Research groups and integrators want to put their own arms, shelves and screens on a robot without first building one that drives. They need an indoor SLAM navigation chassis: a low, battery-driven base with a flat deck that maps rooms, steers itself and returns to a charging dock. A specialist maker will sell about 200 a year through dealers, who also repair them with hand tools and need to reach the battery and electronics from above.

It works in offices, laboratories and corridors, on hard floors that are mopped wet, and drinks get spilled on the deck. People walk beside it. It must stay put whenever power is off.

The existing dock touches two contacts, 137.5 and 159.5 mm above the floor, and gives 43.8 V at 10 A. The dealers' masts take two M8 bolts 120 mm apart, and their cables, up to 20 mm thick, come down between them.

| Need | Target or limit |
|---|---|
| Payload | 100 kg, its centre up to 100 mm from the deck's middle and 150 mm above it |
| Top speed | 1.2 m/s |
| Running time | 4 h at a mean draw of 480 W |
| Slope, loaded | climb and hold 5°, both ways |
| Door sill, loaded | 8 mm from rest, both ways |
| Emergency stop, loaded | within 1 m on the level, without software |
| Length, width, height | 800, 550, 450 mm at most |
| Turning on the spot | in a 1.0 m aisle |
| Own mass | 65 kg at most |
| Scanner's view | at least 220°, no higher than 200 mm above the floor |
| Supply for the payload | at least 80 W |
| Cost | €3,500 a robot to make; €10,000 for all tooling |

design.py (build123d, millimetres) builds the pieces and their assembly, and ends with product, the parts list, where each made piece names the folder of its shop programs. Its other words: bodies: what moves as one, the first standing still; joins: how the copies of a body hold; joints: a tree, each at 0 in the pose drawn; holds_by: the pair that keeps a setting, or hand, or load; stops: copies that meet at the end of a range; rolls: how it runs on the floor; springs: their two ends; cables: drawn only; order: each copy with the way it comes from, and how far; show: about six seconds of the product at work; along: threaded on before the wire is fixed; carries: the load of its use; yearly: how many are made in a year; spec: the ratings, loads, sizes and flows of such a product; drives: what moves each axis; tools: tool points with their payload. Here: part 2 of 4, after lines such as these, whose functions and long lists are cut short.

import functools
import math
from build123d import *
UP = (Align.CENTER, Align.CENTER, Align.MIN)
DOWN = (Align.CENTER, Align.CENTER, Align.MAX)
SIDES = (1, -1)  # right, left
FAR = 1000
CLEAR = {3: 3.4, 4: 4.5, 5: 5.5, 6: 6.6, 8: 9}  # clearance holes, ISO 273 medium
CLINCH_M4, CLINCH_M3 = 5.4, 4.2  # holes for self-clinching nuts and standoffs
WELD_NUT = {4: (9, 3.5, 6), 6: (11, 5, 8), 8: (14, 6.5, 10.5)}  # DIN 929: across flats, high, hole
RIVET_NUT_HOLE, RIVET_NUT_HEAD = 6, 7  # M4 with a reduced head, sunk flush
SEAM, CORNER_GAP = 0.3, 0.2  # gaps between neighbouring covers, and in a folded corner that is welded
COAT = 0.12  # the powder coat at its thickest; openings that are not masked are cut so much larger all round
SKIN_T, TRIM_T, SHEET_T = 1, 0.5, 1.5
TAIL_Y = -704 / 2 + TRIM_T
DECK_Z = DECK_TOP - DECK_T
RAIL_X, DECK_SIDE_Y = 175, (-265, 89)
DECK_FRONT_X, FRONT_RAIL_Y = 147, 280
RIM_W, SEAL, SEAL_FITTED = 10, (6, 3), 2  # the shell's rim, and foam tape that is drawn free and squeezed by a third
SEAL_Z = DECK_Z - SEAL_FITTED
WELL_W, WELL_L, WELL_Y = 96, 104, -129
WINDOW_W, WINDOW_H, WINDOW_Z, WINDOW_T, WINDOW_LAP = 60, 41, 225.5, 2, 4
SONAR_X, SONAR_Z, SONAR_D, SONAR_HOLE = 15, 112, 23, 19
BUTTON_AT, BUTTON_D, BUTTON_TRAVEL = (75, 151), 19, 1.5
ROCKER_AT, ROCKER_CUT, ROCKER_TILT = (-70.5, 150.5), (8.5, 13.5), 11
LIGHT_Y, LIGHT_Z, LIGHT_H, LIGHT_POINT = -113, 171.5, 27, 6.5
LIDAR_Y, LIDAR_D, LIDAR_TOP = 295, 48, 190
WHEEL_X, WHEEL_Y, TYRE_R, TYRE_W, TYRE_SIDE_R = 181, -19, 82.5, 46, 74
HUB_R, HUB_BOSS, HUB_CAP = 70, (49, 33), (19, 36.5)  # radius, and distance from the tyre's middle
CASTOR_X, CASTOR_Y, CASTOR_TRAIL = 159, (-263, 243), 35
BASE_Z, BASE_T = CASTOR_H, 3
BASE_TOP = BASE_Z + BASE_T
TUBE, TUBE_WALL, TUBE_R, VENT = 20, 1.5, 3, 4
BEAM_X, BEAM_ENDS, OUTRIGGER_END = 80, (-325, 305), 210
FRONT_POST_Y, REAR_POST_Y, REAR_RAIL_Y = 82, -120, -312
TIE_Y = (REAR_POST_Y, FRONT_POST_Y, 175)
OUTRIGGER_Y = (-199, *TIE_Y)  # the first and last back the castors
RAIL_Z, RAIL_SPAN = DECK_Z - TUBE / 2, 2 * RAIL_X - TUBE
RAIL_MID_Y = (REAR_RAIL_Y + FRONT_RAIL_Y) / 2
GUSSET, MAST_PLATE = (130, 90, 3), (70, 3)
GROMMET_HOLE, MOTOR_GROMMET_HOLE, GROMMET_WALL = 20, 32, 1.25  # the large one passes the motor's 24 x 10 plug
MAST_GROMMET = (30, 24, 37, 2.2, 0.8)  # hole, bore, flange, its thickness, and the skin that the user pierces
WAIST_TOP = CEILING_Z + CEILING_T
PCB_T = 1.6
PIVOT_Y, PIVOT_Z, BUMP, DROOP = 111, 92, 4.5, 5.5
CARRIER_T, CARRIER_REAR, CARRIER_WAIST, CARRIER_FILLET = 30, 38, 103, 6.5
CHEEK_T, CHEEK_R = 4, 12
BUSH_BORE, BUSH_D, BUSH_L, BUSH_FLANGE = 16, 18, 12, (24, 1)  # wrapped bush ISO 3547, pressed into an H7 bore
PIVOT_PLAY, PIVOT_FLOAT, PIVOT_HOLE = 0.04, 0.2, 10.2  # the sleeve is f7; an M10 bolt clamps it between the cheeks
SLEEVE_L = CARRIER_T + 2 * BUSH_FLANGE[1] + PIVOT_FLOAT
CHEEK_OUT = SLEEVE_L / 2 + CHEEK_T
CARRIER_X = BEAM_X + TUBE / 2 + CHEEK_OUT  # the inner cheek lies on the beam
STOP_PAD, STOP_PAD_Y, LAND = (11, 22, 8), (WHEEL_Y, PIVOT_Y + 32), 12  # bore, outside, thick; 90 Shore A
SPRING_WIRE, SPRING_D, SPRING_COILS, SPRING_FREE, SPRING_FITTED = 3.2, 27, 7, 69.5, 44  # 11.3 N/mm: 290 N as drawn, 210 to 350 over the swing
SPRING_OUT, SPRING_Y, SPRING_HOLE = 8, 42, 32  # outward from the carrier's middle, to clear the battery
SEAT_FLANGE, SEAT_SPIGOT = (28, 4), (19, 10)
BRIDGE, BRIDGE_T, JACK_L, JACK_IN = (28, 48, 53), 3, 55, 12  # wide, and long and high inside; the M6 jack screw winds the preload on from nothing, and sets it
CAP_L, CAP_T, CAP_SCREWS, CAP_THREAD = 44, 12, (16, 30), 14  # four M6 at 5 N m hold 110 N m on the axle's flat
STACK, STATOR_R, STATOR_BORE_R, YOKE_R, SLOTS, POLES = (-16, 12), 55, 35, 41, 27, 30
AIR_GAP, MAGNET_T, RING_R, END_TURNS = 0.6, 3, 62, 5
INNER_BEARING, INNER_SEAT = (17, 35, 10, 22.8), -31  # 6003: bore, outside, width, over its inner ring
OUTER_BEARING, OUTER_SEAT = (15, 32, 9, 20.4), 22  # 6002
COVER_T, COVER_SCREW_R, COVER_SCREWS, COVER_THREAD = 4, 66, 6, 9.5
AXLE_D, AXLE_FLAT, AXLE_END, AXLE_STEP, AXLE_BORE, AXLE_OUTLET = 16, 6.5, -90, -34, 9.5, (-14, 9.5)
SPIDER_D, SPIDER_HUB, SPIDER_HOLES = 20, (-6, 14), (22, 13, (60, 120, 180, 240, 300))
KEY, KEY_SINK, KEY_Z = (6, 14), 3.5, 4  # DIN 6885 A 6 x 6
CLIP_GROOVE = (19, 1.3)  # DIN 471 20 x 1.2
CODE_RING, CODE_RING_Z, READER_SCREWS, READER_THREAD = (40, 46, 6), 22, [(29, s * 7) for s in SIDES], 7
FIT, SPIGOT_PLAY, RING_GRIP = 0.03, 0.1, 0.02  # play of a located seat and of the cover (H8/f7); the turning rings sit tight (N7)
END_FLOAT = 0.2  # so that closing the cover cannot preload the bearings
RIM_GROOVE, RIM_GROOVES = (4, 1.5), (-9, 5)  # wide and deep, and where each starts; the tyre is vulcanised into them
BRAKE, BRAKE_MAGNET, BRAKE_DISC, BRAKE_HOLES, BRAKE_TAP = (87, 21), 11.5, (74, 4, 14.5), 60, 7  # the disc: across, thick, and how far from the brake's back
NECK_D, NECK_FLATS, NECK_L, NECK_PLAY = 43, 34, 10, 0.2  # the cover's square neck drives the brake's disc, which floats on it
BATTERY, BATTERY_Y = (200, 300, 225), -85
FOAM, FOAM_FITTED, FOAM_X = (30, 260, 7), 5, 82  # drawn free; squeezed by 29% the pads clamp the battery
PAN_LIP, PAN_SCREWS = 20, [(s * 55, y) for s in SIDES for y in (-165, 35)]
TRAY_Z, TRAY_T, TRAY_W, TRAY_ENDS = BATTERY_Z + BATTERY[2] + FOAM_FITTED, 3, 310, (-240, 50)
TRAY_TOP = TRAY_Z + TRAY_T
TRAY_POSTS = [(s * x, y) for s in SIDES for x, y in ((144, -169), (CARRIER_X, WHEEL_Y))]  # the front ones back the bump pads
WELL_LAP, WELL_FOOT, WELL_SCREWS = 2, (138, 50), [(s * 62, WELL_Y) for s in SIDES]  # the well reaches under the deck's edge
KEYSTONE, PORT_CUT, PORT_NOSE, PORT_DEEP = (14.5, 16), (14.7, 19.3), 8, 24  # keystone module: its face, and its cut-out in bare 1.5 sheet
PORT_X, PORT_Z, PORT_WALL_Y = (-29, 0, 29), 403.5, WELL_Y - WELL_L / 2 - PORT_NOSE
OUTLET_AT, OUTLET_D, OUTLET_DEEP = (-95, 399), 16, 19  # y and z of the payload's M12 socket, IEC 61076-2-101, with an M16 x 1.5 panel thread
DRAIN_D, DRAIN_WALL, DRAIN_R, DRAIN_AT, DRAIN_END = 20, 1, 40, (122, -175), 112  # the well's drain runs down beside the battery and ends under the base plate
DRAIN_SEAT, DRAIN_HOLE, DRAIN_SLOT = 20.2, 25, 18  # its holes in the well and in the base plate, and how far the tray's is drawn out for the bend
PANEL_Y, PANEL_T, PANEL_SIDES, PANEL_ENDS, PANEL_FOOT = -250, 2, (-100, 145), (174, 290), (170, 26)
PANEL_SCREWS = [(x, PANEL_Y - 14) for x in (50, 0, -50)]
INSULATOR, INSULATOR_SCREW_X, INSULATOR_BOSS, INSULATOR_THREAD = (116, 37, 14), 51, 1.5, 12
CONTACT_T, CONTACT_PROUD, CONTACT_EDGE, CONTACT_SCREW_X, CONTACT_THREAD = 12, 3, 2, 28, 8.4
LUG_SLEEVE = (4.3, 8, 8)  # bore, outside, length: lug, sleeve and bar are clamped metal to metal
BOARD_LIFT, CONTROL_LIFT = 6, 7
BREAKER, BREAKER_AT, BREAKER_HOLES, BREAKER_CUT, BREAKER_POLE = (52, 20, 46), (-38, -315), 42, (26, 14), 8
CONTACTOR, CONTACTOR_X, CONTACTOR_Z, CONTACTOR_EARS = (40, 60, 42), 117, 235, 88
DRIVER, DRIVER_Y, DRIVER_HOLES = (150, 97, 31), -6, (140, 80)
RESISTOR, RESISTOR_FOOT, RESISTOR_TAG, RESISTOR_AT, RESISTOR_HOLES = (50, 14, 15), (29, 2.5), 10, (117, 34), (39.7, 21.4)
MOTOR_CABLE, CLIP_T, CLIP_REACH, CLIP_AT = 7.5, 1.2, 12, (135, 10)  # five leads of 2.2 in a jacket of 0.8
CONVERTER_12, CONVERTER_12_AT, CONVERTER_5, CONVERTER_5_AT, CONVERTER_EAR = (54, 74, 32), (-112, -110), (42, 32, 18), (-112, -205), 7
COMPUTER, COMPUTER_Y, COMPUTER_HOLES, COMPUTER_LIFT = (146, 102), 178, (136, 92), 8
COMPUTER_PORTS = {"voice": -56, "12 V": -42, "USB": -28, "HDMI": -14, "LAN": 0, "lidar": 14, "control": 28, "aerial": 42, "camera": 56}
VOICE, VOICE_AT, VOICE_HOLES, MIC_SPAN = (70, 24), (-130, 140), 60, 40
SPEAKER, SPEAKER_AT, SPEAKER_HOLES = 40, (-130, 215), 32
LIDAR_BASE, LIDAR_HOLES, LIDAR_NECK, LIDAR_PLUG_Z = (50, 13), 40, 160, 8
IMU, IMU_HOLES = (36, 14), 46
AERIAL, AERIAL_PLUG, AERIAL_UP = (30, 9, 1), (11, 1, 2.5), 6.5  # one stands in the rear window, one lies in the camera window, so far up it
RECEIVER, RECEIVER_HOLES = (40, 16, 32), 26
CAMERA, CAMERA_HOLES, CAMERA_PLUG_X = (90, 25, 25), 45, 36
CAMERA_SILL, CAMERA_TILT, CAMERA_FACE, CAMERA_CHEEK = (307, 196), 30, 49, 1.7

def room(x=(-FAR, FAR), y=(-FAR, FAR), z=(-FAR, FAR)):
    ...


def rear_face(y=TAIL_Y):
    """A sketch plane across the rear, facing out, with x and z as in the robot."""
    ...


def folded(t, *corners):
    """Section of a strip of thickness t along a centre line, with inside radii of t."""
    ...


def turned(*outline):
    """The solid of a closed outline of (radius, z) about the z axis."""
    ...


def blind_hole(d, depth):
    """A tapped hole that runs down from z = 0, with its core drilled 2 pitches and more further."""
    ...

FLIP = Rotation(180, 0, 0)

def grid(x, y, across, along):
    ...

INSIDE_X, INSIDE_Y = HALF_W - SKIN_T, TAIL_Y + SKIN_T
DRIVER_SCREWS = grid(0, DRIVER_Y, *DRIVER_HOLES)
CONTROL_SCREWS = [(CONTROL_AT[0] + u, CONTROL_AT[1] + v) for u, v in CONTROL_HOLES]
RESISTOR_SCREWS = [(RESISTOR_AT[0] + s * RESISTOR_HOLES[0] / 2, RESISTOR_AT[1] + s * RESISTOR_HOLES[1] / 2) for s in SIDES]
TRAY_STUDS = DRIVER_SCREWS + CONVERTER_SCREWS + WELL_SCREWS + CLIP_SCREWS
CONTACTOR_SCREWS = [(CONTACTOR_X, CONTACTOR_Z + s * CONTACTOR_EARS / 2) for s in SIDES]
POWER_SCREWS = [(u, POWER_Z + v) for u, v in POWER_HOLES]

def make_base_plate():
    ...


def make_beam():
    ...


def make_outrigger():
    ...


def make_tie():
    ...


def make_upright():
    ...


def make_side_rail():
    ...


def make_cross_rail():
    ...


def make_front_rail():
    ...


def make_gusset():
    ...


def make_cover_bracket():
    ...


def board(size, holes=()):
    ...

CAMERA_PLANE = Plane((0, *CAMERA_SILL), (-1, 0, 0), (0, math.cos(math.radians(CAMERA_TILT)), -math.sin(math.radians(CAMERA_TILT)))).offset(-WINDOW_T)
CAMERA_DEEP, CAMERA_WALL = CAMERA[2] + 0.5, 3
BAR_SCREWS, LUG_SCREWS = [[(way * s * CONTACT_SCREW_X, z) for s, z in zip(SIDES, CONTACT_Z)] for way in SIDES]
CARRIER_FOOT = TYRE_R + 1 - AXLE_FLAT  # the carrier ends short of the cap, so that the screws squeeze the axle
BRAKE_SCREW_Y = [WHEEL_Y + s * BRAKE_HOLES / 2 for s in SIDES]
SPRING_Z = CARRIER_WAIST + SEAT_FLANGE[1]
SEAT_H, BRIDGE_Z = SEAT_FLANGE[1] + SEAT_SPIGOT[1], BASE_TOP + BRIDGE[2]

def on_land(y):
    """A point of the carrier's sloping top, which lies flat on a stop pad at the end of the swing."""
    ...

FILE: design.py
def carrier_outline():
    """Seen from the right, with the robot's y and z: the axle at the rear, and a nose ahead of the pivot that ends the droop."""
    rear, foot = WHEEL_Y - CARRIER_REAR, CARRIER_FOOT
    bump, droop = [[on_land(y + s * LAND) for s in SIDES] for y in STOP_PAD_Y]
    hollows = [(PIVOT_Y - LAND, CARRIER_WAIST), (bump[0][0] + LAND, CARRIER_WAIST)]
    with BuildSketch() as outline:
        Polygon((rear, foot), (PIVOT_Y + LAND, foot), (droop[0][0], CARRIER_WAIST), *droop, *hollows, *bump, (rear, PIVOT_Z), align=None)
        fillet([v for v in outline.vertices() if any(math.dist((v.X, v.Y), corner) < 0.01 for corner in hollows)], CARRIER_FILLET)
        SlotCenterPoint((WHEEL_Y, TYRE_R - AXLE_D / 2), (WHEEL_Y, TYRE_R), AXLE_D, mode=Mode.SUBTRACT)
    return outline.sketch


def make_axle_carrier():
    """Its middle is x = 0 and it has a hole for the spring's seat to either side, so that one piece serves both sides."""
    with BuildPart() as carrier:
        with BuildSketch(Plane.YZ):
            add(carrier_outline())
            with Locations(*[(y, TYRE_R) for y in BRAKE_SCREW_Y]):
                Circle(CLEAR[5] / 2, mode=Mode.SUBTRACT)
        extrude(amount=CARRIER_T / 2, both=True)
        with Locations(*[Location((s * CARRIER_T / 2, PIVOT_Y, PIVOT_Z), (0, s * 90, 0)) for s in SIDES]):
            CounterSinkHole(BUSH_D / 2, BUSH_D / 2 + BUSH_FLANGE[1], CARRIER_T / 2, counter_sink_angle=90)
        with Locations(*hanging(grid(0, WHEEL_Y, *CAP_SCREWS), CARRIER_FOOT)):
            add(blind_hole(6, CAP_THREAD), mode=Mode.SUBTRACT)
        with Locations(*[(s * SPRING_OUT, SPRING_Y, CARRIER_WAIST) for s in SIDES]):
            Hole(CLEAR[6] / 2)
    return carrier.part


def make_spring():
    return ring(SPRING_D - 2 * SPRING_WIRE, SPRING_D, SPRING_FITTED)


def seat_outline():
    flange, spigot = SEAT_FLANGE[0] / 2, SEAT_SPIGOT[0] / 2
    return [(spigot - 1, SEAT_H), (spigot, SEAT_H - 1), (spigot, SEAT_FLANGE[1]), (flange, SEAT_FLANGE[1]), (flange, 0)]


def make_spring_seat():
    with BuildPart() as seat:
        add(turned((0, SEAT_H), *seat_outline(), (0, 0)))
        Hole(6 / 2)  # M6
    return seat.part


def make_spring_bridge():
    """Mouth up; it stands over the spring on the base plate and carries the jack screw."""
    (width, length, height), t = BRIDGE, BRIDGE_T
    leg = (length + t) / 2
    with BuildPart() as bridge:
        with BuildSketch(Plane.YZ):
            add(folded(t, (-leg, height + t), (-leg, t / 2), (leg, t / 2), (leg, height + t)))
        extrude(amount=width / 2, both=True)
        Hole(WELD_NUT[6][2] / 2)
    return bridge.part


def make_pivot_cheek():
    """About the pivot, with x forward and y up; it meets the base plate and the outrigger behind it."""
    top, back, r = BASE_Z - PIVOT_Z, FRONT_POST_Y + TUBE / 2 - PIVOT_Y, CHEEK_R
    with BuildPart() as cheek:
        with BuildSketch() as outline:
            Polygon((r, top), (back, top), (back, r), (-r, -r), (r, -r), align=None)
            fillet(outline.vertices().group_by(Axis.Y)[0], r - 2)
            Circle(PIVOT_HOLE / 2, mode=Mode.SUBTRACT)
        extrude(amount=CHEEK_T)
    return cheek.part


def make_pivot_sleeve():
    with BuildPart() as sleeve:
        Cylinder((BUSH_BORE - PIVOT_PLAY) / 2, SLEEVE_L, align=UP)
        chamfer(sleeve.edges().filter_by(GeomType.CIRCLE), 0.5)
        Hole(PIVOT_HOLE / 2)
    return sleeve.part


def make_axle_cap():
    with BuildPart() as cap:
        with BuildSketch():
            RectangleRounded(CARRIER_T, CAP_L, 2)
            with GridLocations(*CAP_SCREWS, 2, 2):
                Circle(CLEAR[6] / 2, mode=Mode.SUBTRACT)
        extrude(amount=CAP_T)
    return cap.part


def ring(bore, outside, height):
    with BuildPart() as piece:
        Cylinder(outside / 2, height, align=UP)
        Hole(bore / 2)
    return piece.part


def make_stop_pad():
    """The one over the axle lies round the head of a tray post's screw."""
    return ring(*STOP_PAD)


# Hub motor
HUB_HALF = TYRE_W / 2
SPIGOT_H = 3


def axle_outline():
    end, flat, lead = AXLE_END, AXLE_D / 2 - FIT / 2, 0.5
    inner, outer, seat = INNER_BEARING[0] / 2, OUTER_BEARING[0] / 2, SPIDER_D / 2 - FIT / 2
    shoulder, tip, collar = INNER_SEAT + INNER_BEARING[2] + END_FLOAT, OUTER_SEAT + OUTER_BEARING[2], SPIDER_HUB[1]
    return [(flat - lead, end), (flat, end + lead), (flat, AXLE_STEP), (inner, AXLE_STEP + 1), (inner, shoulder), (seat - lead, shoulder), (seat, shoulder + lead), (seat, collar),
            (12, collar), (12, OUTER_SEAT - 2), (9.5, OUTER_SEAT - 2), (9.5, OUTER_SEAT), (outer, OUTER_SEAT), (outer, tip - lead), (outer - lead, tip)]


FLAT_Z = CARRIER_X - WHEEL_X
AXLE_BORE_END = AXLE_OUTLET[0] + 5


def make_motor_axle():
    """The flat faces +x, the keyway -x."""
    outline = axle_outline()
    with BuildPart() as axle:
        add(turned((0, AXLE_END), *outline, (0, outline[-1][1])))
        with Locations((0, 0, SPIDER_HUB[0] - CLIP_GROOVE[1])):
            add(ring(CLIP_GROOVE[0], 2 * SPIDER_D, CLIP_GROOVE[1]), mode=Mode.SUBTRACT)
        add(turned((0, AXLE_END), (AXLE_BORE / 2, AXLE_END), (AXLE_BORE / 2, AXLE_BORE_END), (0, AXLE_BORE_END + 1.5)), mode=Mode.SUBTRACT)
        add(room(x=(AXLE_FLAT, FAR), z=(FLAT_Z - CARRIER_T / 2 - 0.1, FLAT_Z + CARRIER_T / 2 + 0.1)), mode=Mode.SUBTRACT)
        with BuildSketch(Plane.YZ.offset(KEY_SINK - SPIDER_D / 2)):
            with Locations((0, KEY_Z)):
                SlotOverall(KEY[1], KEY[0], rotation=90)
        extrude(amount=-KEY[0], mode=Mode.SUBTRACT)
        with Locations(Location((0, 0, AXLE_OUTLET[0]), (0, -90, 0))):  # the leads come out here
            Cylinder(AXLE_OUTLET[1] / 2, SPIDER_D, align=UP, mode=Mode.SUBTRACT)
    return axle.part


KEYWAY_R = SPIDER_D / 2 + 2.8
SPIDER_WINDOWS = [(SPIDER_HOLES[0] * math.cos(math.radians(a)), SPIDER_HOLES[0] * math.sin(math.radians(a))) for a in SPIDER_HOLES[2] if a != 180]


def spider_outside():
    seat = STATOR_BORE_R - FIT / 2
    return [(seat - 0.5, STACK[0]), (seat, STACK[0] + 0.5), (seat, STACK[1]), (STATOR_BORE_R + 3, STACK[1])]


def spider_inside():
    rim, bore, low = STATOR_BORE_R - 4, SPIDER_D / 2, SPIDER_HUB[0]
    return [(rim, STACK[0]), (rim, low), (bore + 0.3, low), (bore, low + 0.3)]


def make_stator_carrier():
    outside, bore, high = spider_outside(), SPIDER_D / 2, SPIDER_HUB[1]
    with BuildPart() as carrier:
        add(turned(*spider_inside()[::-1], *outside, (outside[-1][0], high), (bore + 0.5, high), (bore, high - 0.5)))
        add(room((-KEYWAY_R, 0), (-KEY[0] / 2, KEY[0] / 2)), mode=Mode.SUBTRACT)
        with Locations(*[(x, y, high) for x, y in SPIDER_WINDOWS]):
            Hole(SPIDER_HOLES[1] / 2)
        with Locations(*[(x, y, high) for x, y in READER_SCREWS]):
            add(blind_hole(3, READER_THREAD), mode=Mode.SUBTRACT)
    return carrier.part


COVER_PLACES = [(COVER_SCREW_R * math.cos(2 * math.pi * k / COVER_SCREWS), COVER_SCREW_R * math.sin(2 * math.pi * k / COVER_SCREWS)) for k in range(COVER_SCREWS)]
HUB_FLOOR, HUB_RECESS = HUB_HALF - 4, (CODE_RING[0] / 2, HUB_BOSS[0] - 5, HUB_BOSS[1] - 4)  # the encoder's room: radii, and the z it reaches to


def hub_outside():
    (boss_r, boss_z), (cap_r, cap_z) = HUB_BOSS, HUB_CAP
    return [(cap_r - 0.5, cap_z), (cap_r, cap_z - 0.5), (cap_r, boss_z), (boss_r - 1, boss_z), (boss_r, boss_z - 1), (boss_r, HUB_HALF), (HUB_R - 0.5, HUB_HALF), (HUB_R, HUB_HALF - 0.5), (HUB_R, -HUB_HALF)]


def hub_inside():
    seat, relief, bottom = (OUTER_BEARING[1] - RING_GRIP) / 2, OUTER_BEARING[1] / 2 - 2.5, OUTER_SEAT + OUTER_BEARING[2]
    return [(RING_R + 0.5, -HUB_HALF), (RING_R, 0.5 - HUB_HALF), (RING_R, STACK[1]), (RING_R - 3, STACK[1]), (RING_R - 3, HUB_FLOOR), (HUB_RECESS[1], HUB_FLOOR),
            (HUB_RECESS[1], CODE_RING_Z - 1), (seat + 0.5, CODE_RING_Z - 1), (seat, CODE_RING_Z - 0.5), (seat, bottom), (relief, bottom), (relief, bottom + 1.5)]


def rim_grooves():
    with BuildPart() as grooves:
        with Locations(*[(0, 0, z) for z in RIM_GROOVES]):
            add(ring(2 * (HUB_R - RIM_GROOVE[1]), 2 * HUB_R, RIM_GROOVE[0]))
    return grooves.part


def make_hub_shell():
    inside = hub_inside()
    with BuildPart() as hub:
        add(turned((0, HUB_CAP[1]), *hub_outside(), *inside, (0, inside[-1][1])))
        add(rim_grooves(), mode=Mode.SUBTRACT)
        with Locations((0, 0, HUB_FLOOR)):
            add(ring(2 * HUB_RECESS[0], 2 * HUB_RECESS[1], HUB_RECESS[2] - HUB_FLOOR), mode=Mode.SUBTRACT)
        with Locations(*[Pos(x, y, -HUB_HALF) * FLIP for x, y in COVER_PLACES]):
            add(blind_hole(4, COVER_THREAD), mode=Mode.SUBTRACT)
    return hub.part


COVER_BORE_R, COVER_FLOOR, NECK_Z = 13.5, -HUB_HALF - 2, INNER_SEAT - 2


def cover_outside():
    back, neck, end = -HUB_HALF - COVER_T, NECK_D / 2, NECK_Z - NECK_L
    return [(COVER_BORE_R, end), (neck - 1, end), (neck, end + 1), (neck, NECK_Z), (23, NECK_Z), (27, back - 2), (RING_R - 4, back - 2), (RING_R - 2, back), (HUB_R + 1, back), (HUB_R + 1, -HUB_HALF)]


def cover_inside():
    spigot, seat, boss, lip = RING_R - SPIGOT_PLAY / 2, (INNER_BEARING[1] - RING_GRIP) / 2, INNER_BEARING[1] / 2 + 5, SPIGOT_H - HUB_HALF
    return [(spigot, -HUB_HALF), (spigot, lip - 0.5), (spigot - 0.5, lip), (RING_R - 4, lip), (RING_R - 4, COVER_FLOOR), (boss, COVER_FLOOR), (boss, lip),
            (seat + 0.5, lip), (seat, lip - 0.5), (seat, INNER_SEAT), (COVER_BORE_R, INNER_SEAT)]


def make_hub_cover():
    with BuildPart() as cover:
        add(turned(*cover_outside(), *cover_inside()))
        with BuildSketch(Plane.XY.offset(NECK_Z)):
            Circle(NECK_D)
            Rectangle(NECK_FLATS, NECK_FLATS, mode=Mode.SUBTRACT)
        extrude(amount=-NECK_L, mode=Mode.SUBTRACT)
        with Locations(*[(x, y, -HUB_HALF) for x, y in COVER_PLACES]):
            Hole(CLEAR[4] / 2)
    return cover.part


def make_tyre():
    with BuildPart() as tyre:
        with BuildSketch(Plane.XZ):
            with BuildLine():
                crown = ThreePointArc((TYRE_SIDE_R, -HUB_HALF), (TYRE_R, 0), (TYRE_SIDE_R, HUB_HALF))
                Polyline(crown @ 1, (HUB_R, HUB_HALF), (HUB_R, -HUB_HALF), crown @ 0)
            make_face()
        revolve(axis=Axis.Z)
        add(rim_grooves())
    return tyre.part


# Trays
def pan(width, length, height, t=SHEET_T):
    """An open box of that inside size, its four walls folded up from a floor on z = 0."""
    with BuildPart() as box:
        for plane, across, along in ((Plane.XZ, width, length), (Plane.YZ, length, width)):
            wall = (across + t) / 2
            with BuildSketch(plane):
                add(folded(t, (-wall, height), (-wall, t / 2), (wall, t / 2), (wall, height)))
            extrude(amount=along / 2 - 2 * t, both=True)
    return box.part


def closed_pan(width, length, height, t=SHEET_T):
    """The same, with its walls meeting edge to edge; welding closes the corners and their reliefs."""
    with BuildPart() as box:
        add(pan(width, length, height, t))
        with BuildSketch(Plane.XY.offset(3 * t)):
            Rectangle(width + 2 * t, length - CORNER_GAP)
            Rectangle(width - CORNER_GAP, length + 2 * t)
            Rectangle(width, length, mode=Mode.SUBTRACT)
        extrude(amount=height - 3 * t)
    return box.part


def make_battery_tray():
    with BuildPart() as tray:
        add(pan(BATTERY[0] + 1, BATTERY[1] + 1, PAN_LIP))
        with BuildSketch():
            with Locations(*[(x, y - BATTERY_Y) for x, y in PAN_SCREWS]):
                Circle(CLEAR[6] / 2)
            RectangleRounded(80, 220, 10)
        extrude(amount=SHEET_T, mode=Mode.SUBTRACT)
    return tray.part


def make_battery_pad():
    with BuildPart() as pad:
        Box(*FOAM, align=UP)
    return pad.part


def make_electronics_tray():
    with BuildPart() as tray:
        with BuildSketch():
            with Locations((0, sum(TRAY_ENDS) / 2)):
                RectangleRounded(TRAY_W, TRAY_ENDS[1] - TRAY_ENDS[0], 10)
            for d, places in {CLEAR[5]: TRAY_POSTS, CLINCH_M3: CONTROL_SCREWS, 4: TRAY_STUDS, 3: RESISTOR_SCREWS}.items():
                with Locations(*places):
                    Circle(d / 2, mode=Mode.SUBTRACT)
            SlotCenterPoint((DRAIN_AT[0] - DRAIN_SLOT / 2, DRAIN_AT[1]), DRAIN_AT, DRAIN_HOLE, mode=Mode.SUBTRACT)
        extrude(amount=TRAY_T)
    return tray.part


WELL_INSIDE, WELL_Z = (WELL_W + 2 * WELL_LAP, PORT_NOSE + WELL_L + WELL_LAP), TRAY_TOP + SHEET_T
WELL_MID_Y = PORT_WALL_Y + WELL_INSIDE[1] / 2
DRAIN_Z = WELL_Z + SHEET_T + DRAIN_SEAT / 2 + 0.2  # as low as a drill clears the floor
DRAIN_MOUTH = (WELL_INSIDE[0] / 2, DRAIN_AT[1] - WELL_MID_Y, DRAIN_Z - WELL_Z)
DRAIN_RUN, DRAIN_FALL = DRAIN_AT[0] - DRAIN_MOUTH[0], DRAIN_Z - DRAIN_END


def folded_well():
    with BuildPart() as well:
        add(closed_pan(*WELL_INSIDE, SEAL_Z - WELL_Z))
        with BuildSketch(rear_face(-WELL_INSIDE[1] / 2)):
            with Locations(*[(x, PORT_Z - WELL_Z + KEYSTONE[1] / 2 + 0.1) for x in PORT_X]):
                Rectangle(*PORT_CUT, align=(Align.CENTER, Align.MAX))
        extrude(amount=SHEET_T, mode=Mode.SUBTRACT)
        with BuildSketch(Plane.YZ.offset(-WELL_INSIDE[0] / 2)):
            with Locations((OUTLET_AT[0] - WELL_MID_Y, OUTLET_AT[1] - WELL_Z)):
                Circle(OUTLET_D / 2 + 0.2)
        extrude(amount=-SHEET_T, mode=Mode.SUBTRACT)
    return well.part


def make_port_well():
    """A welded pan whose rim presses into a seal under the deck. It drains through a side wall, just above its floor; the couplers are sealed round with silicone from behind."""
    with BuildPart() as well:
        add(folded_well())
        with BuildSketch(Plane(DRAIN_MOUTH, Y, X)):
            Circle(DRAIN_SEAT / 2)
        extrude(amount=2 * SHEET_T, both=True, mode=Mode.SUBTRACT)
    return well.part


def make_drain_pipe():
    """From its mouth in the well's wall."""
    with BuildPart() as pipe:
        with BuildLine():
            FilletPolyline((0, 0, 0), (DRAIN_RUN, 0, 0), (DRAIN_RUN, 0, -DRAIN_FALL), radius=DRAIN_R)
        with BuildSketch(Plane.YZ):
            Circle(DRAIN_D / 2)
            Circle(DRAIN_D / 2 - DRAIN_WALL, mode=Mode.SUBTRACT)
        sweep()
    return pipe.part


def make_well_foot():  # spot-welded under the well, so that no stud pierces its floor
    with BuildPart() as foot:
        with BuildSketch():
            RectangleRounded(*WELL_FOOT, 5)
            with Locations(*[(x, 0) for x, _ in WELL_SCREWS]):
                Circle(CLEAR[4] / 2, mode=Mode.SUBTRACT)
        extrude(amount=SHEET_T)
    return foot.part


def make_well_seal():
    inside = [side - 2 * SHEET_T for side in WELL_INSIDE]
    with BuildPart() as seal:
        with BuildSketch():
            Rectangle(*[side + 2 * SEAL[0] for side in inside])
            Rectangle(*inside, mode=Mode.SUBTRACT)
        extrude(amount=SEAL[1])
    return seal.part


def make_power_panel():
    t, (low, high) = PANEL_T, PANEL_ENDS
    with BuildPart() as panel:
        with BuildSketch(rear_face(PANEL_Y)):
            with Locations((sum(PANEL_SIDES) / 2, (low + high) / 2)):
                RectangleRounded(PANEL_SIDES[1] - PANEL_SIDES[0], high - low, 5)
            for d, places in {CLINCH_M3: POWER_SCREWS, CLINCH_M4: CONTACTOR_SCREWS}.items():
                with Locations(*places):
                    Circle(d / 2, mode=Mode.SUBTRACT)
        extrude(amount=-t)
        with BuildSketch(Plane.YZ):
            add(folded(t, (PANEL_Y + t / 2, low), (PANEL_Y + t / 2, BASE_TOP + t / 2), (PANEL_Y - PANEL_FOOT[1], BASE_TOP + t / 2)))
        extrude(amount=PANEL_FOOT[0] / 2, both=True)
        with Locations(*[(x, y, BASE_TOP + t) for x, y in PANEL_SCREWS]):
            Hole(CLINCH_M4 / 2, t)
    return panel.part


# Standard parts
HEADS = {"cap": {3: (5.5, 3, 2.5), 4: (7, 4, 3), 5: (8.5, 5, 4), 6: (10, 6, 5)}, "button": {3: (5.7, 1.65, 2), 4: (7.6, 2.2, 2.5), 5: (9.5, 2.75, 3), 6: (10.5, 3.3, 4)}}  # across, high, key


@functools.cache
def make_screw(kind, d, length):
    across, high, key = HEADS[kind][d] if kind in HEADS else (8.96, 0, 2.5)
    head = {"cap": [(d / 2, 0), (across / 2, 0), (across / 2, high)], "button": [(d / 2, 0), (across / 2, 0), (across / 2, 0.2 * high), (0.4 * across, 0.65 * high), (0.25 * across, high)],
            "sunk": [(d / 2, (d - across) / 2), (across / 2, 0)]}[kind]
    with BuildPart() as screw:
        add(turned((0, -length), (d / 2, -length), *head, (0, high)))
        with BuildSketch(Plane.XY.offset(high)):
            RegularPolygon(key / 2, 6, major_radius=False)
        extrude(amount=-0.55 * key, mode=Mode.SUBTRACT)
    return screw.part


@functools.cache
def make_nut(d, flats, high, collar=0):
    with BuildPart() as nut:
        with BuildSketch():
            RegularPolygon(flats / 2, 6, major_radius=False)
        extrude(amount=high)
        if collar:
            Cylinder(flats / 2 - 0.4, high + collar, align=UP)
        Hole(d / 2)
    return nut.part


@functools.cache
def make_bolt(d, length):
    flats, high = {6: (10, 4), 8: (13, 5.3), 10: (16, 6.4)}[d]
    with BuildPart() as bolt:
        with BuildSketch():
            RegularPolygon(flats / 2, 6, major_radius=False)
        extrude(amount=high)
        Cylinder(d / 2, length, align=DOWN)
    return bolt.part


def make_clinch_nut():
    return turned((2, -0.9), (CLINCH_M4 / 2, -0.9), (CLINCH_M4 / 2, 0), (3.95, 0), (3.95, 2), (2, 2))


@functools.cache
def make_weld_nut(d):
    """Its collar finds the hole in the plate."""
    flats, high, hole = WELD_NUT[d]
    with BuildPart() as nut:
        add(make_nut(d, flats, high))
        Cylinder(hole / 2 - 0.03, 0.7, align=DOWN)
        Hole(d / 2)
    return nut.part


def make_rivet_nut():
    """As set: the neck has folded to a collar behind the tube's wall."""
    body, head, neck, collar, end = RIVET_NUT_HOLE / 2, RIVET_NUT_HEAD / 2, 4.7 / 2, 8.1 / 2, -8.7
    return turned((neck, 0), (head, 0), (body, body - head), (body, -TUBE_WALL), (collar, -TUBE_WALL), (collar, -TUBE_WALL - 1.2), (body, -TUBE_WALL - 1.2), (body, end), (2, end), (2, end + 4.5), (neck, end + 4.5))


def make_stud(d, length):
    with BuildPart() as stud:
        Cylinder(d / 2, length, align=UP)
    return stud.part


def make_insert():
    return turned((2, -6), (2.5, -6), (2.5, 0), (2, 0))


def make_bush():
    """The flange's underside is z = 0."""
    bore, r, (flange, t) = BUSH_BORE / 2, BUSH_D / 2, BUSH_FLANGE
    return turned((bore, t - BUSH_L), (r - 0.2, t - BUSH_L), (r, t - BUSH_L + 0.6), (r, 0), (flange / 2, 0), (flange / 2, t), (bore + 0.5, t), (bore, t - 0.5))


def make_inner_ring(bearing):
    return ring(bearing[0], bearing[3], bearing[2])

def make_outer_ring(bearing):
    """With its balls and lip seals."""
    outside, width, inside = bearing[1] / 2, bearing[2], bearing[3] / 2 + 0.05
    return turned((inside, 0.3), (outside - 2.9, 0.3), (outside - 2.9, 0), (outside, 0), (outside, width), (outside - 2.9, width), (outside - 2.9, width - 0.3), (inside, width - 0.3))


def make_key():
    with BuildPart() as key:
        with BuildSketch():
            SlotOverall(KEY[1], KEY[0])
        extrude(amount=KEY[0])
    return key.part


def make_circlip():
    with BuildPart() as clip:
        with BuildSketch():
            with Locations((0, 0.4)):
                Circle(CLIP_GROOVE[0] / 2 + 2.2)
            with Locations((0, -11.2)):
                RectangleRounded(11, 4.6, 1)
            Circle(CLIP_GROOVE[0] / 2, mode=Mode.SUBTRACT)
            Rectangle(3.6, SPIDER_D, align=(Align.CENTER, Align.MAX), mode=Mode.SUBTRACT)
            with Locations(*[(s * 3.6, -11.3) for s in SIDES]):
                Circle(1, mode=Mode.SUBTRACT)
        extrude(amount=1.2)
    return clip.part


def make_grommet(d):
    """A nylon bushing whose four fingers snap under the plate."""
    bore, hole, under = d / 2 - GROMMET_WALL, d / 2 - 0.15, -BASE_T - 0.2
    with BuildPart() as grommet:
        add(turned((bore, 1), (bore + 0.6, 1.6), (hole + 2, 1.6), (hole + 2, 0), (hole, 0), (hole, under), (hole + 0.6, under), (hole - 0.2, under - 4), (bore, under - 4)))
        with Locations((0, 0, -0.5)):
            with PolarLocations(hole, 4):
                Box(6, 2, 10, align=DOWN, mode=Mode.SUBTRACT)
    return grommet.part


def make_mast_grommet():
    (hole, bore, flange), lip, skin, under = [d / 2 for d in MAST_GROMMET[:3]], *MAST_GROMMET[3:], -MAST_PLATE[1]
    return turned((0, lip), (flange - 1, lip), (flange, 0), (hole, 0), (hole, under), (flange, under), (flange - 1, under - lip), (bore, under - lip), (bore, lip - skin), (0, lip - skin))


def make_cable_sleeve():
    """Drawn free: the axle's bore squeezes its wall by a fifth."""
    bore, neck = MOTOR_CABLE / 2, AXLE_BORE / 2 + 0.25
    return turned((bore, -2), (neck + 1.25, -2), (neck + 1.25, 0), (neck, 0), (neck, 5), (neck - 0.5, 5.5), (bore, 5.5))


def make_cable_clip():
    """A nylon P-clip; the cable runs along y."""
    with BuildPart() as clip:
        with BuildSketch(Plane.XZ):
            Rectangle(CLIP_REACH + 5, 2 * CLIP_T, align=(Align.MIN, Align.MIN))
            with Locations((0, MOTOR_CABLE / 2 + CLIP_T)):
                Circle(MOTOR_CABLE / 2 + CLIP_T)
                Circle(MOTOR_CABLE / 2, mode=Mode.SUBTRACT)
        extrude(amount=10 / 2, both=True)
        with Locations((CLIP_REACH, 0, 2 * CLIP_T)):
            Hole(4.4 / 2)
    return clip.part


def make_ring_terminal():
    with BuildPart() as terminal:
        with BuildSketch():
            Circle(8.5 / 2)
            Rectangle(8, 3.4, align=(Align.MIN, Align.CENTER))
            Circle(4.3 / 2, mode=Mode.SUBTRACT)
        extrude(amount=0.8)
        with BuildSketch(Plane.YZ.offset(7)):
            with Locations((0, 2.5)):
                Circle(2.5)
                Circle(1.9, mode=Mode.SUBTRACT)
        extrude(amount=11)
    return terminal.part


# The wound parts of the hub motor, as bought
TOOTH_W, TIP_R = 5, STATOR_R - 2.5


def make_stator_stack():
    with BuildPart() as stack:
        with BuildSketch(Plane.XY.offset(STACK[0])):
            Circle(STATOR_R)
            Circle(TIP_R, mode=Mode.SUBTRACT)
            with PolarLocations(TIP_R, SLOTS, 180 / SLOTS):
                Rectangle(8, 2.5, mode=Mode.SUBTRACT)  # slot openings
            Circle(YOKE_R)
            with PolarLocations((YOKE_R + TIP_R) / 2, SLOTS):
                Rectangle(TIP_R - YOKE_R + 1, TOOTH_W)
            Circle(STATOR_BORE_R, mode=Mode.SUBTRACT)
        extrude(amount=STACK[1] - STACK[0])
    return stack.part


def make_stator_winding():
    length = STACK[1] - STACK[0]
    with BuildPart() as coil:
        with BuildSketch(Plane.YZ.offset(YOKE_R + 0.5)):
            with Locations((0, sum(STACK) / 2)):
                RectangleRounded(TOOTH_W + 4.2, length + 2 * END_TURNS, 4)
                Rectangle(TOOTH_W, length, mode=Mode.SUBTRACT)
        extrude(amount=TIP_R - YOKE_R - 1.2)
    with BuildPart() as winding:
        with PolarLocations(0, SLOTS):
            add(coil.part)
        with Locations((0, 0, STACK[0] - END_TURNS + 1)):
            add(ring(2 * YOKE_R - 3, 2 * YOKE_R + 3, 2))  # the phases' links
    return winding.part


def make_hall_board():
    with BuildPart() as sensors:
        with BuildSketch(Plane.XY.offset(STACK[0] - END_TURNS)):
            SlotArc(CenterArc((0, 0), 48.5, 145, 70), 11)
        extrude(amount=-1.2)
        with Locations((0, 0, STACK[0] - END_TURNS)):
            with PolarLocations(53.2, 3, 172, 24):
                Box(1.5, 4, END_TURNS - 0.5, align=UP)
    return sensors.part


def make_magnet_ring():
    face = STATOR_R + AIR_GAP
    with BuildPart() as rotor:
        with BuildSketch(Plane.XY.offset(STACK[0])):
            Circle(RING_R - FIT)
            Circle(face + MAGNET_T, mode=Mode.SUBTRACT)
            with PolarLocations(face, POLES):
                Rectangle(MAGNET_T + 0.2, 10.5, align=(Align.MIN, Align.CENTER))
        extrude(amount=STACK[1] - STACK[0])
    return rotor.part


def make_code_ring():
    return ring(CODE_RING[0] + FIT, CODE_RING[1], HUB_RECESS[2] - CODE_RING_Z)


READER_FOOT = 4


def make_encoder_reader():
    face, foot = CODE_RING[1] / 2 + 0.5, SPIDER_HUB[1]
    with BuildPart() as reader:
        add(room((face, face + 11), (-11, 11), (foot, foot + READER_FOOT)))
        add(room((face, face + 11), (-3.8, 3.8), (foot, HUB_RECESS[2] - 1.5)))
        with Locations(*[(x, y, foot + READER_FOOT) for x, y in READER_SCREWS]):
            Hole(CLEAR[3] / 2)
    return reader.part


# Bought units, modelled from the outside
X, Y, Z = Vector(1, 0, 0), Vector(0, 1, 0), Vector(0, 0, 1)
SOCKET_OUT = 7


def socket(at, out, w=11, h=9):
    """A keyed socket that stands out from a unit's face."""
    with BuildPart() as housing:
        with Locations(Plane(at, Y if abs(out.X) > 0.5 else X, out)):
            Box(w, h, SOCKET_OUT, align=UP)
            with Locations((0, 0, 1)):
                Box(w - 2, h - 2, SOCKET_OUT, align=UP, mode=Mode.SUBTRACT)
            with Locations((0, h / 2, 3)):
                Box(2, 2, SOCKET_OUT, align=UP, mode=Mode.SUBTRACT)
    return housing.part


BRAKE_PLUG_Z = 6


def make_brake():
    """Magnet, springs, armature and friction plate; its back is z = 0, and its bore centres it on the axle."""
    (r, length), (disc, t, start), bore, way = (BRAKE[0] / 2, BRAKE[1]), BRAKE_DISC, AXLE_D / 2 + FIT, NECK_D / 2 + 1.5
    low, high, room_r = start - 0.1, start + t + 0.1, disc / 2 + 1
    with BuildPart() as brake:
        add(turned((bore + 0.5, 0), (r - 0.5, 0), (r, 0.5), (r, length), (way, length), (way, high), (room_r, high), (room_r, low), (way, low), (way, BRAKE_MAGNET), (bore + 0.5, BRAKE_MAGNET), (bore, BRAKE_MAGNET - 0.5), (bore, 0.5)))
        with GridLocations(BRAKE_HOLES, 0, 2, 1):
            Cylinder(5 / 2, BRAKE_TAP, align=UP, mode=Mode.SUBTRACT)
        add(socket((r - 0.5, 0, BRAKE_PLUG_Z), X))
    return brake.part


def make_brake_disc():
    disc, t, start = BRAKE_DISC
    with BuildPart() as lined:
        with BuildSketch(Plane.XY.offset(start)):
            Circle(disc / 2)
            RectangleRounded(NECK_FLATS + NECK_PLAY, NECK_FLATS + NECK_PLAY, 4, mode=Mode.SUBTRACT)
        extrude(amount=t)
    return lined.part


BATTERY_PLUG_Z, BATTERY_PLUS_X, BATTERY_MINUS_X, BATTERY_DATA_X = 166, -46, -34, 0


def make_battery():
    w, l, h = BATTERY
    with BuildPart() as pack:
        Box(w, l, h, align=UP)
        fillet(pack.edges().filter_by(Axis.Z), 6)
        with BuildSketch(Plane.XY.offset(h - 26)):  # the lid's seam
            Rectangle(w + 2, l + 2)
            RectangleRounded(w - 2, l - 2, 5, mode=Mode.SUBTRACT)
        extrude(amount=1, mode=Mode.SUBTRACT)
        with Locations(*[(0, s * 100, h) for s in SIDES]):  # grips
            Box(100, 24, 18, align=DOWN, mode=Mode.SUBTRACT)
        for x in (BATTERY_PLUS_X, BATTERY_MINUS_X, BATTERY_DATA_X):
            add(socket((x, -l / 2, BATTERY_PLUG_Z), -Y, 12, 12))
    return pack.part


DRIVER_CASE_W, DRIVER_MOTOR, DRIVER_CAN, DRIVER_DC, DRIVER_CHOPPER = 128, (16, 15), (-20, 22), (57, (11, 21)), (45, 15)


def make_motor_driver():
    w, l, h = DRIVER
    with BuildPart() as driver:
        Box(w, l, 3, align=UP)
        Box(DRIVER_CASE_W, l, h, align=UP)
        with Locations((0, 0, h)):
            with GridLocations(8, 0, 13, 1):
                Box(5, l, 5, align=DOWN, mode=Mode.SUBTRACT)
        with Locations(*[(x, y - DRIVER_Y, 3) for x, y in DRIVER_SCREWS]):
            Hole(CLEAR[4] / 2, 3)
        for side in SIDES:
            add(socket((side * DRIVER_CASE_W / 2, *DRIVER_MOTOR), X * side, 26, 12))
        add(socket((DRIVER_CASE_W / 2, *DRIVER_CAN), X, 11, 7))
        add(socket((DRIVER_CHOPPER[0], l / 2, DRIVER_CHOPPER[1]), Y))
        for z in DRIVER_DC[1]:
            add(socket((DRIVER_DC[0], -l / 2, z), -Y))
    return driver.part


def make_braking_resistor():
    (length, width, height), (across, t) = RESISTOR, RESISTOR_FOOT
    with BuildPart() as resistor:
        Box(length, width, height, align=UP)
        with Locations((0, 0, height)):
            with GridLocations(0, 3, 1, 4):
                Box(length, 1.5, 1.5, align=DOWN, mode=Mode.SUBTRACT)
        with Locations((0, 0, height / 2)):
            Cylinder(1, length + 2 * RESISTOR_TAG, rotation=(0, 90, 0))
        with Locations(*[(x - RESISTOR_AT[0], y - RESISTOR_AT[1]) for x, y in RESISTOR_SCREWS]):
            Box(length - RESISTOR_HOLES[0], across - RESISTOR_HOLES[1], t, align=UP)
            Hole(3.2 / 2)
    return resistor.part


CONVERTER_PLUG_Z = 8


def make_converter(size):
    w, l, h = size
    with BuildPart() as converter:
        Box(w, l, h, align=UP)
        Box(w + 4 * CONVERTER_EAR - 2, 16, 3, align=UP)
        with Locations((0, 0, h)):
            with GridLocations(6, 0, int(w / 6) - 1, 1):
                Box(3, l, h / 4, align=DOWN, mode=Mode.SUBTRACT)
        with Locations(*[(s * (w / 2 + CONVERTER_EAR), 0, 3) for s in SIDES]):
            Hole(CLEAR[4] / 2, 3)
        for side in SIDES:
            add(socket((0, side * l / 2, CONVERTER_PLUG_Z), Y * side))
    return converter.part


POLE_OUT, CONTACTOR_POLE_X, LEVER_THROW = 28, 9, 25


def make_breaker():
    """Its front is z = 0."""
    with BuildPart() as breaker:
        Box(*BREAKER, align=UP)
        Box(BREAKER_CUT[0] - 2, BREAKER_CUT[1] - 2, BASE_T + 2, align=DOWN)
        add(room((-10, 10), (-4.05, 4.05), (-FAR, 5)), mode=Mode.SUBTRACT)
        Cylinder(1.55, 11.2, rotation=(90, 0, 0), mode=Mode.SUBTRACT)
        with GridLocations(BREAKER_HOLES, 0, 2, 1):
            Cylinder(3 / 2, 7, align=UP, mode=Mode.SUBTRACT)
        for side in SIDES:
            add(socket((side * BREAKER_POLE, 0, BREAKER[2]), Z))
    return breaker.part


def make_breaker_lever():
    with BuildPart() as lever:
        with BuildSketch(Plane.XZ):
            Circle(4.5)
            SlotCenterPoint((0, -7), (0, 0), 5)
        extrude(amount=4, both=True)
        Cylinder(1.5, 11, rotation=(90, 0, 0))
    return lever.part


def make_contactor():
    with BuildPart() as contactor:
        Box(*CONTACTOR, align=UP)
        fillet(contactor.edges().filter_by(Axis.Z), 3)
        Box(16, CONTACTOR_EARS + 12, 3, align=UP)
        with Locations(*[(0, s * CONTACTOR_EARS / 2, 3) for s in SIDES]):
            Hole(CLEAR[4] / 2, 3)
        for side in SIDES:
            add(socket((side * CONTACTOR_POLE_X, CONTACTOR[1] / 2, POLE_OUT), Y))
        add(socket((0, -CONTACTOR[1] / 2, POLE_OUT), -Y, 15))  # coil and auxiliary contact
    return contactor.part


PORT_RISE = PCB_T + 5


def make_computer_board():
    with BuildPart() as computer:
        add(board(COMPUTER, grid(0, 0, *COMPUTER_HOLES)))
        with Locations((0, 36, PCB_T)):
            Box(68, 18, 5, align=UP)  # memory
        with Locations((52, 4, PCB_T)):
            Box(22, 56, 4, align=UP)  # drive and Wi-Fi card
    return computer.part


def make_computer_ports():
    rear = -COMPUTER[1] / 2 + SOCKET_OUT
    with BuildPart() as ports:
        add(room((-62, 62), (rear, rear + 8), (PCB_T, PCB_T + 10)))
        for x in COMPUTER_PORTS.values():
            add(socket((x, rear, PORT_RISE), -Y, 12, 10))
    return ports.part


def make_computer_cooler():
    with BuildPart() as cooler:
        with Locations((-8, -4, PCB_T)):
            Box(80, 54, 18, align=UP)
        with Locations((-8, -4, PCB_T + 4)):
            with GridLocations(0, 5, 1, 10):
                Box(80, 3, 14, align=UP, mode=Mode.SUBTRACT)
        with BuildSketch(Plane((-8, -4, PCB_T + 18))):  # fan
            RectangleRounded(50, 50, 4)
            Circle(23.5, mode=Mode.SUBTRACT)
            Circle(11)
            with PolarLocations(16, 7):
                Rectangle(13, 4, rotation=30)
        extrude(amount=10)
        with BuildSketch(Plane((-8, -4, PCB_T + 28))):  # its finger guard
            for r in (25, 19, 13, 7):
                Circle(r)
                Circle(r - 2, mode=Mode.SUBTRACT)
            Rectangle(48, 2)
            Rectangle(2, 48)
        extrude(amount=1.2)
    return cooler.part


def make_voice_module():
    with BuildPart() as module:
        add(board(VOICE, [(s * VOICE_HOLES / 2, 0) for s in SIDES]))
        with GridLocations(MIC_SPAN, 0, 2, 1):
            Cylinder(3, 5, align=DOWN)  # microphones
        add(room((-8, 8), (-5, 5), (PCB_T, PCB_T + 8)))
        for side in SIDES:
            add(socket((0, side * 5, PCB_T + 4), Y * side, 11, 8))
    return module.part


def make_speaker():
    with BuildPart() as speaker:
        with BuildSketch():
            RectangleRounded(SPEAKER, SPEAKER, 4)
            with GridLocations(SPEAKER_HOLES, SPEAKER_HOLES, 2, 2):
                Circle(CLEAR[3] / 2, mode=Mode.SUBTRACT)
        extrude(amount=2)
        add(turned((0, 2), (18, 2), (12, 9), (14, 9), (14, 18), (0, 18)))
        Cone(16, 5, 5, align=UP, mode=Mode.SUBTRACT)
        add(socket((0, -12, 13.5), -Y, 9, 7))
    return speaker.part


LIDAR_TAP = 7


def make_lidar_base():
    side, high = LIDAR_BASE
    neck = LIDAR_NECK - BASE_Z
    with BuildPart() as base:
        Box(side, side, high, align=UP)
        fillet(base.edges().filter_by(Axis.Z), 3)
        Cylinder(LIDAR_D / 2, neck, align=UP)
        with Locations((0, 0, neck)):
            Cylinder(8.05, 10, align=DOWN, mode=Mode.SUBTRACT)  # the head's bearing
        with GridLocations(LIDAR_HOLES, LIDAR_HOLES, 2, 2):
            Cylinder(3 / 2, LIDAR_TAP, align=UP, mode=Mode.SUBTRACT)
        add(socket((side / 2, 0, LIDAR_PLUG_Z), X))
    return base.part


def make_lidar_head():
    high = LIDAR_TOP - LIDAR_NECK
    with BuildPart() as head:
        add(turned((0, -9.9), (8, -9.9), (8, 0.3), (LIDAR_D / 2, 0.3), (LIDAR_D / 2, high - 1), (LIDAR_D / 2 - 1, high), (0, high)))
        with Locations(*[Location((s * 7, -LIDAR_D / 2 + 3, high / 2), (90, 0, 0)) for s in SIDES]):
            Cylinder(5, 4, align=UP, mode=Mode.SUBTRACT)  # laser and receiver
    return head.part


def make_depth_camera():
    w, h, deep = CAMERA
    with BuildPart() as camera:
        with BuildSketch():
            SlotOverall(w, h)
        extrude(amount=deep)
        with Locations(*[(x, 0, deep) for x in (-32, -17, 10, 32)]):
            Hole(4, 1)
        with GridLocations(CAMERA_HOLES, 0, 2, 1):
            Cylinder(3 / 2, 6, align=UP, mode=Mode.SUBTRACT)
        with Locations((-CAMERA_PLUG_X, 0)):
            Box(9, 5, 2, align=UP, mode=Mode.SUBTRACT)
    return camera.part


def make_dock_receiver():
    w, l, h = RECEIVER
    with BuildPart() as receiver:
        Box(w, l, h, align=UP)
        with Locations(*[Location((s * 10, -l / 2, WINDOW_Z - WAIST_TOP), (90, 0, 0)) for s in SIDES]):
            Cylinder(3, 2.5, align=UP)
        with GridLocations(RECEIVER_HOLES, 0, 2, 1):
            Cylinder(3 / 2, 7, align=UP, mode=Mode.SUBTRACT)
        add(socket((w / 2, 0, h / 2), X))
    return receiver.part


def make_inertial_unit():
    side, high = IMU
    with BuildPart() as unit:
        Box(side, side, high, align=DOWN)
        Box(IMU_HOLES + 9, 12, 3, align=DOWN)
        with GridLocations(IMU_HOLES, 0, 2, 1):
            Hole(CLEAR[3] / 2, 3)
        add(socket((0, -side / 2, -high / 2 - 1), -Y))
    return unit.part


def make_aerial():
    """It sticks on by z = 0, with its coaxial socket toward -z."""
    with BuildPart() as aerial:
        Box(*AERIAL, align=DOWN)
        with Locations(AERIAL_PLUG[:2]):
            Cylinder(1.5, AERIAL_PLUG[2], align=DOWN)
    return aerial.part


# Panel fittings: z = 0 is the panel's outside
STOP_D, STOP_HEIGHT, STOP_TRAVEL, STOP_DEEP = 16, 21, 4, 34


def make_stop_body():
    with BuildPart() as body:
        add(turned((0, 0), (12, 0), (12, 3.5), (11.3, 4.5), (10.6, 4.5), (10.6, 0.5), (0, 0.5)))
        Cylinder(STOP_D / 2, 12, align=DOWN)
        Cylinder(STOP_D / 2 - 0.4, STOP_DEEP - 5, align=DOWN)
        with Locations((0, 0, 5 - STOP_DEEP)):
            with GridLocations(8, 7, 2, 2):
                Box(2.8, 0.5, 5, align=DOWN)
        with Locations((0, 0, 0.5)):
            Cylinder(5.05, 11, align=DOWN, mode=Mode.SUBTRACT)
    return body.part


def make_stop_head():
    with BuildPart() as head:
        add(turned((0, -6.5), (5, -6.5), (5, 4.5), (10.5, 4.5), (10.5, 8.5), (12.5, 8.5), (13, 13), (15, 16), (15, STOP_HEIGHT), (0, STOP_HEIGHT)))
        fillet(head.edges().filter_by(GeomType.CIRCLE).sort_by(Axis.Z)[-1], 3)
    return head.part


def make_power_button():
    with BuildPart() as body:
        add(turned((0, -30), (8.5, -30), (8.5, -16), (BUTTON_D / 2, -16), (BUTTON_D / 2, 0), (11.5, 0), (11.5, 1.2), (10.7, 2), (9.05, 2), (9.05, 0.3 - BUTTON_TRAVEL), (0, 0.3 - BUTTON_TRAVEL)))
        with Locations(*[(s * 2.5, 0, -30) for s in SIDES]):
            Box(0.5, 2.8, 6, align=DOWN)
    return body.part


def make_power_button_cap():
    return turned((0, 0.3), (9, 0.3), (9, 2), (8.6, 2.3), (0, 2.3))


def snap_in(cut, rim, deep, panel):
    """A body that goes through a rectangular cut-out and is held by a wedge at each end."""
    w, h = cut
    with BuildPart() as body:
        Box(w + 2, h + 1.5, rim, align=UP)
        Box(w - 0.3, h - 0.3, deep, align=DOWN)
        with BuildSketch(Plane.YZ):
            Polygon((h / 2 - 0.2, -panel - 0.1), (h / 2 + 0.5, -panel - 0.1), (h / 2 - 0.2, -panel - 5), align=None)
            mirror(about=Plane.YZ)
        extrude(amount=w / 4, both=True)
    return body.part


ROCKER_PIVOT = 0.75


def make_rocker_switch():
    with BuildPart() as switch:
        add(snap_in(ROCKER_CUT, 1.5, 10.5, SKIN_T + 2 * COAT))
        add(room((-3.3, 3.3), (-5.6, 5.6), (-4, FAR)), mode=Mode.SUBTRACT)
        with Locations(Location((0, 0, ROCKER_PIVOT), (0, 90, 0))):
            Cylinder(0.65, 7.7, mode=Mode.SUBTRACT)
        with Locations((0, 0, -10.5)):
            with GridLocations(0, 5, 1, 3):
                Box(2.8, 0.8, 6, align=DOWN)
    return switch.part


def make_rocker():
    """About its pivot, which runs along x."""
    with BuildPart() as rocker:
        with BuildSketch(Plane.YZ):
            Circle(5.45)
            Polygon((0, 1), (6, 2.2), (6, -2), (-6, -2), (-6, 2.2), align=None, mode=Mode.INTERSECT)
        extrude(amount=3.25, both=True)
        Cylinder(0.6, 7.6, rotation=(0, 90, 0))
    return rocker.part


def make_port(mouth):
    """A keystone coupler, about the middle of its face: it goes in from behind, hook first, until its latch springs out in front of the wall."""
    w, h, back = KEYSTONE[0] / 2, KEYSTONE[1] / 2, -SHEET_T - 0.1
    edge, barb, shoulder = PORT_CUT[1] - h - 0.2, 0.6, 1.3
    with BuildPart() as coupler:
        add(room((-w, w), (-h, h), (back, PORT_NOSE)))
        add(room((-w - 1, w + 1), (-h - shoulder, h), (-PORT_DEEP, back)))
        with BuildSketch(Plane.YZ):
            Polygon((-h, 0.1), (-h, 3), (-h - barb, 0.1), align=None)
            Polygon((h, PORT_NOSE - 1), (h, PORT_NOSE - 3), (edge - 1, 0.6), (edge - 1, back - 1), (edge + shoulder, back - 1), (edge + shoulder, back), (edge, back), (edge, 0.1), (edge + barb, 0.1), align=None)
        extrude(amount=w - 2, both=True)
        with Locations(Pos(0, 0, PORT_NOSE), Pos(0, 0, -PORT_DEEP) * FLIP):
            Box(*mouth, 8, align=DOWN, mode=Mode.SUBTRACT)
    return coupler.part


def make_outlet():
    r, tail = OUTLET_D / 2, 4 - OUTLET_DEEP
    with BuildPart() as outlet:
        add(turned((0, tail), (r, tail), (r, 0), (10, 0), (10, 4), (6, 4), (6, -5), (4.2, -5), (4.2, 3.5), (0, 3.5)))
        with Locations(*standing(grid(0, 0, 3.9, 3.9), 3.5)):
            Hole(0.5, 9)
        with Locations(*standing(grid(0, 0, 3.9, 3.9), tail)):
            Cylinder(0.7, 4, align=DOWN)  # solder ends
    return outlet.part


def make_outlet_cap():
    return turned((0, 4), (4.5, 4), (4.5, -3), (6, -3), (6, 4), (7.5, 4), (7.5, 10), (0, 10))


SONAR_DEEP = 22


def make_sonar():
    r = SONAR_HOLE / 2
    return turned((0, -SONAR_DEEP), (r, -SONAR_DEEP), (r, 0), (SONAR_D / 2, 0), (SONAR_D / 2, 1.2), (SONAR_D / 2 - 1, 2), (7, 2), (7, -1), (0, -1))


def make_sonar_face():
    return turned((0, -1), (7, -1), (7, 0.8), (0, 0.8))


# Places
def standing(points, z):
    return [Pos(x, y, z) for x, y in points]


def hanging(points, z):
    return [Pos(x, y, z) * FLIP for x, y in points]


def on_rear(points, y):
    """Places that face the rear, from their x and z."""
    return [rear_face(y).location * Pos(x, z) for x, z in points]


ALONG, ERECT = Rotation(0, 0, 90), Rotation(0, 90, 0)
UNDER_Z = BASE_Z - TUBE / 2
CASTORS = [Location((s * CASTOR_X, y, 0), (0, 0, 180 if y > 0 else 0)) for y in CASTOR_Y for s in SIDES]
MOTORS = [Plane((s * WHEEL_X, WHEEL_Y, TYRE_R), -Z, X * s).location for s in SIDES]
AXLE_CAPS = [(s * CARRIER_X, WHEEL_Y) for s in SIDES]
BRAKES = [Plane((s * (CARRIER_X + CARRIER_T / 2), WHEEL_Y, TYRE_R), -Y, X * s).location for s in SIDES]
TOP_SEAT_Z = SPRING_Z + SPRING_FITTED + SEAT_FLANGE[1]
CAP_Z = TYRE_R - AXLE_FLAT - CAP_T
POWER_FACE = PANEL_Y - BOARD_LIFT - PCB_T
CONTROL_FACE = TRAY_TOP + CONTROL_LIFT + PCB_T
COMPUTER_Z = WAIST_TOP + COMPUTER_LIFT
INSULATOR_BACK = INSIDE_Y + INSULATOR[2]
BAR_BACK = TAIL_Y - CONTACT_PROUD + CONTACT_T
LUG_Y = BAR_BACK + LUG_SLEEVE[2]
TERMINALS = [Plane((x, LUG_Y, z), way, Y).location for (x, z), way in zip(LUG_SCREWS, (X, Z))]
PORTS = [Plane((x, PORT_WALL_Y, PORT_Z), X, Y).location for x in PORT_X]
OUTLET = Plane((-WELL_INSIDE[0] / 2, *OUTLET_AT), Y, X).location
SONARS = [(s * SONAR_X, SONAR_Z) for s in SIDES]
CAMERA_PLACE = CAMERA_PLANE.location * Pos(0, CAMERA_FACE / 2, -CAMERA_DEEP)
AERIALS = [Plane((0, INSIDE_Y + WINDOW_T, WINDOW_Z), Z, -Y).location, CAMERA_PLANE.location * Pos(0, AERIAL_UP)]


def on_pivot(side, out, way):
    """A place on a carrier's pivot, so far outward from the carrier's middle; its z points outward (1) or inward (-1)."""
    return Plane((side * (CARRIER_X + out), PIVOT_Y, PIVOT_Z), Y, X * side * way).location


def light_plane(side, x):
    return Plane((side * x, LIGHT_Y, LIGHT_Z), Y * side, X * side).location


if __name__ == "__main__":
    m4x6, m4x8, m3x6 = make_screw("button", 4, 6), make_screw("button", 4, 8), make_screw("cap", 3, 6)
    m5x12, m4_lock_nut, panel_nut = make_screw("button", 5, 12), make_nut(4, 7, 3.2, 1.8), make_nut(19, 22, 3)
    clinch_nut, cover_bracket, pad = make_clinch_nut(), make_cover_bracket(), make_battery_pad()

    def each(places, piece):
        return [place * piece for place in places]

    assembly = Compound(children=[
        Pos(0, 0, BASE_Z) * make_base_plate(),  # Base plate-1
        *each([Pos(s * BEAM_X, sum(BEAM_ENDS) / 2, UNDER_Z) * ALONG for s in SIDES], make_beam()),  # Beam
        *each([Pos(s * (BEAM_X + TUBE / 2 + OUTRIGGER_END) / 2, y, UNDER_Z) for s in SIDES for y in OUTRIGGER_Y], make_outrigger()),  # Outrigger
        *each([Pos(0, y, UNDER_Z) for y in TIE_Y], make_tie()),  # Tie
        *each([Pos(s * RAIL_X, y, (BASE_TOP + DECK_Z - TUBE) / 2) * ERECT for s in SIDES for y in (REAR_POST_Y, FRONT_POST_Y)], make_upright()),  # Upright
        *each([Pos(s * RAIL_X, RAIL_MID_Y, RAIL_Z) * ALONG for s in SIDES], make_side_rail()),  # Side rail
        *each([Pos(0, y, RAIL_Z) for y in (REAR_RAIL_Y, FRONT_POST_Y)], make_cross_rail()),  # Cross rail
        Pos(0, FRONT_RAIL_Y, RAIL_Z) * make_front_rail(),  # Front rail-1
        *each([Plane((s * RAIL_X - t * GUSSET[2] / 2, y + t * TUBE / 2, DECK_Z - TUBE), Y * t, X * t).location for s in SIDES for y, t in ((REAR_POST_Y, -1), (FRONT_POST_Y, 1))], make_gusset()),  # Gusset
        *each([Plane((s * CARRIER_X + x, PIVOT_Y, PIVOT_Z), Y, X).location for s in SIDES for x in (-CHEEK_OUT, SLEEVE_L / 2)], make_pivot_cheek()),  # Pivot cheek
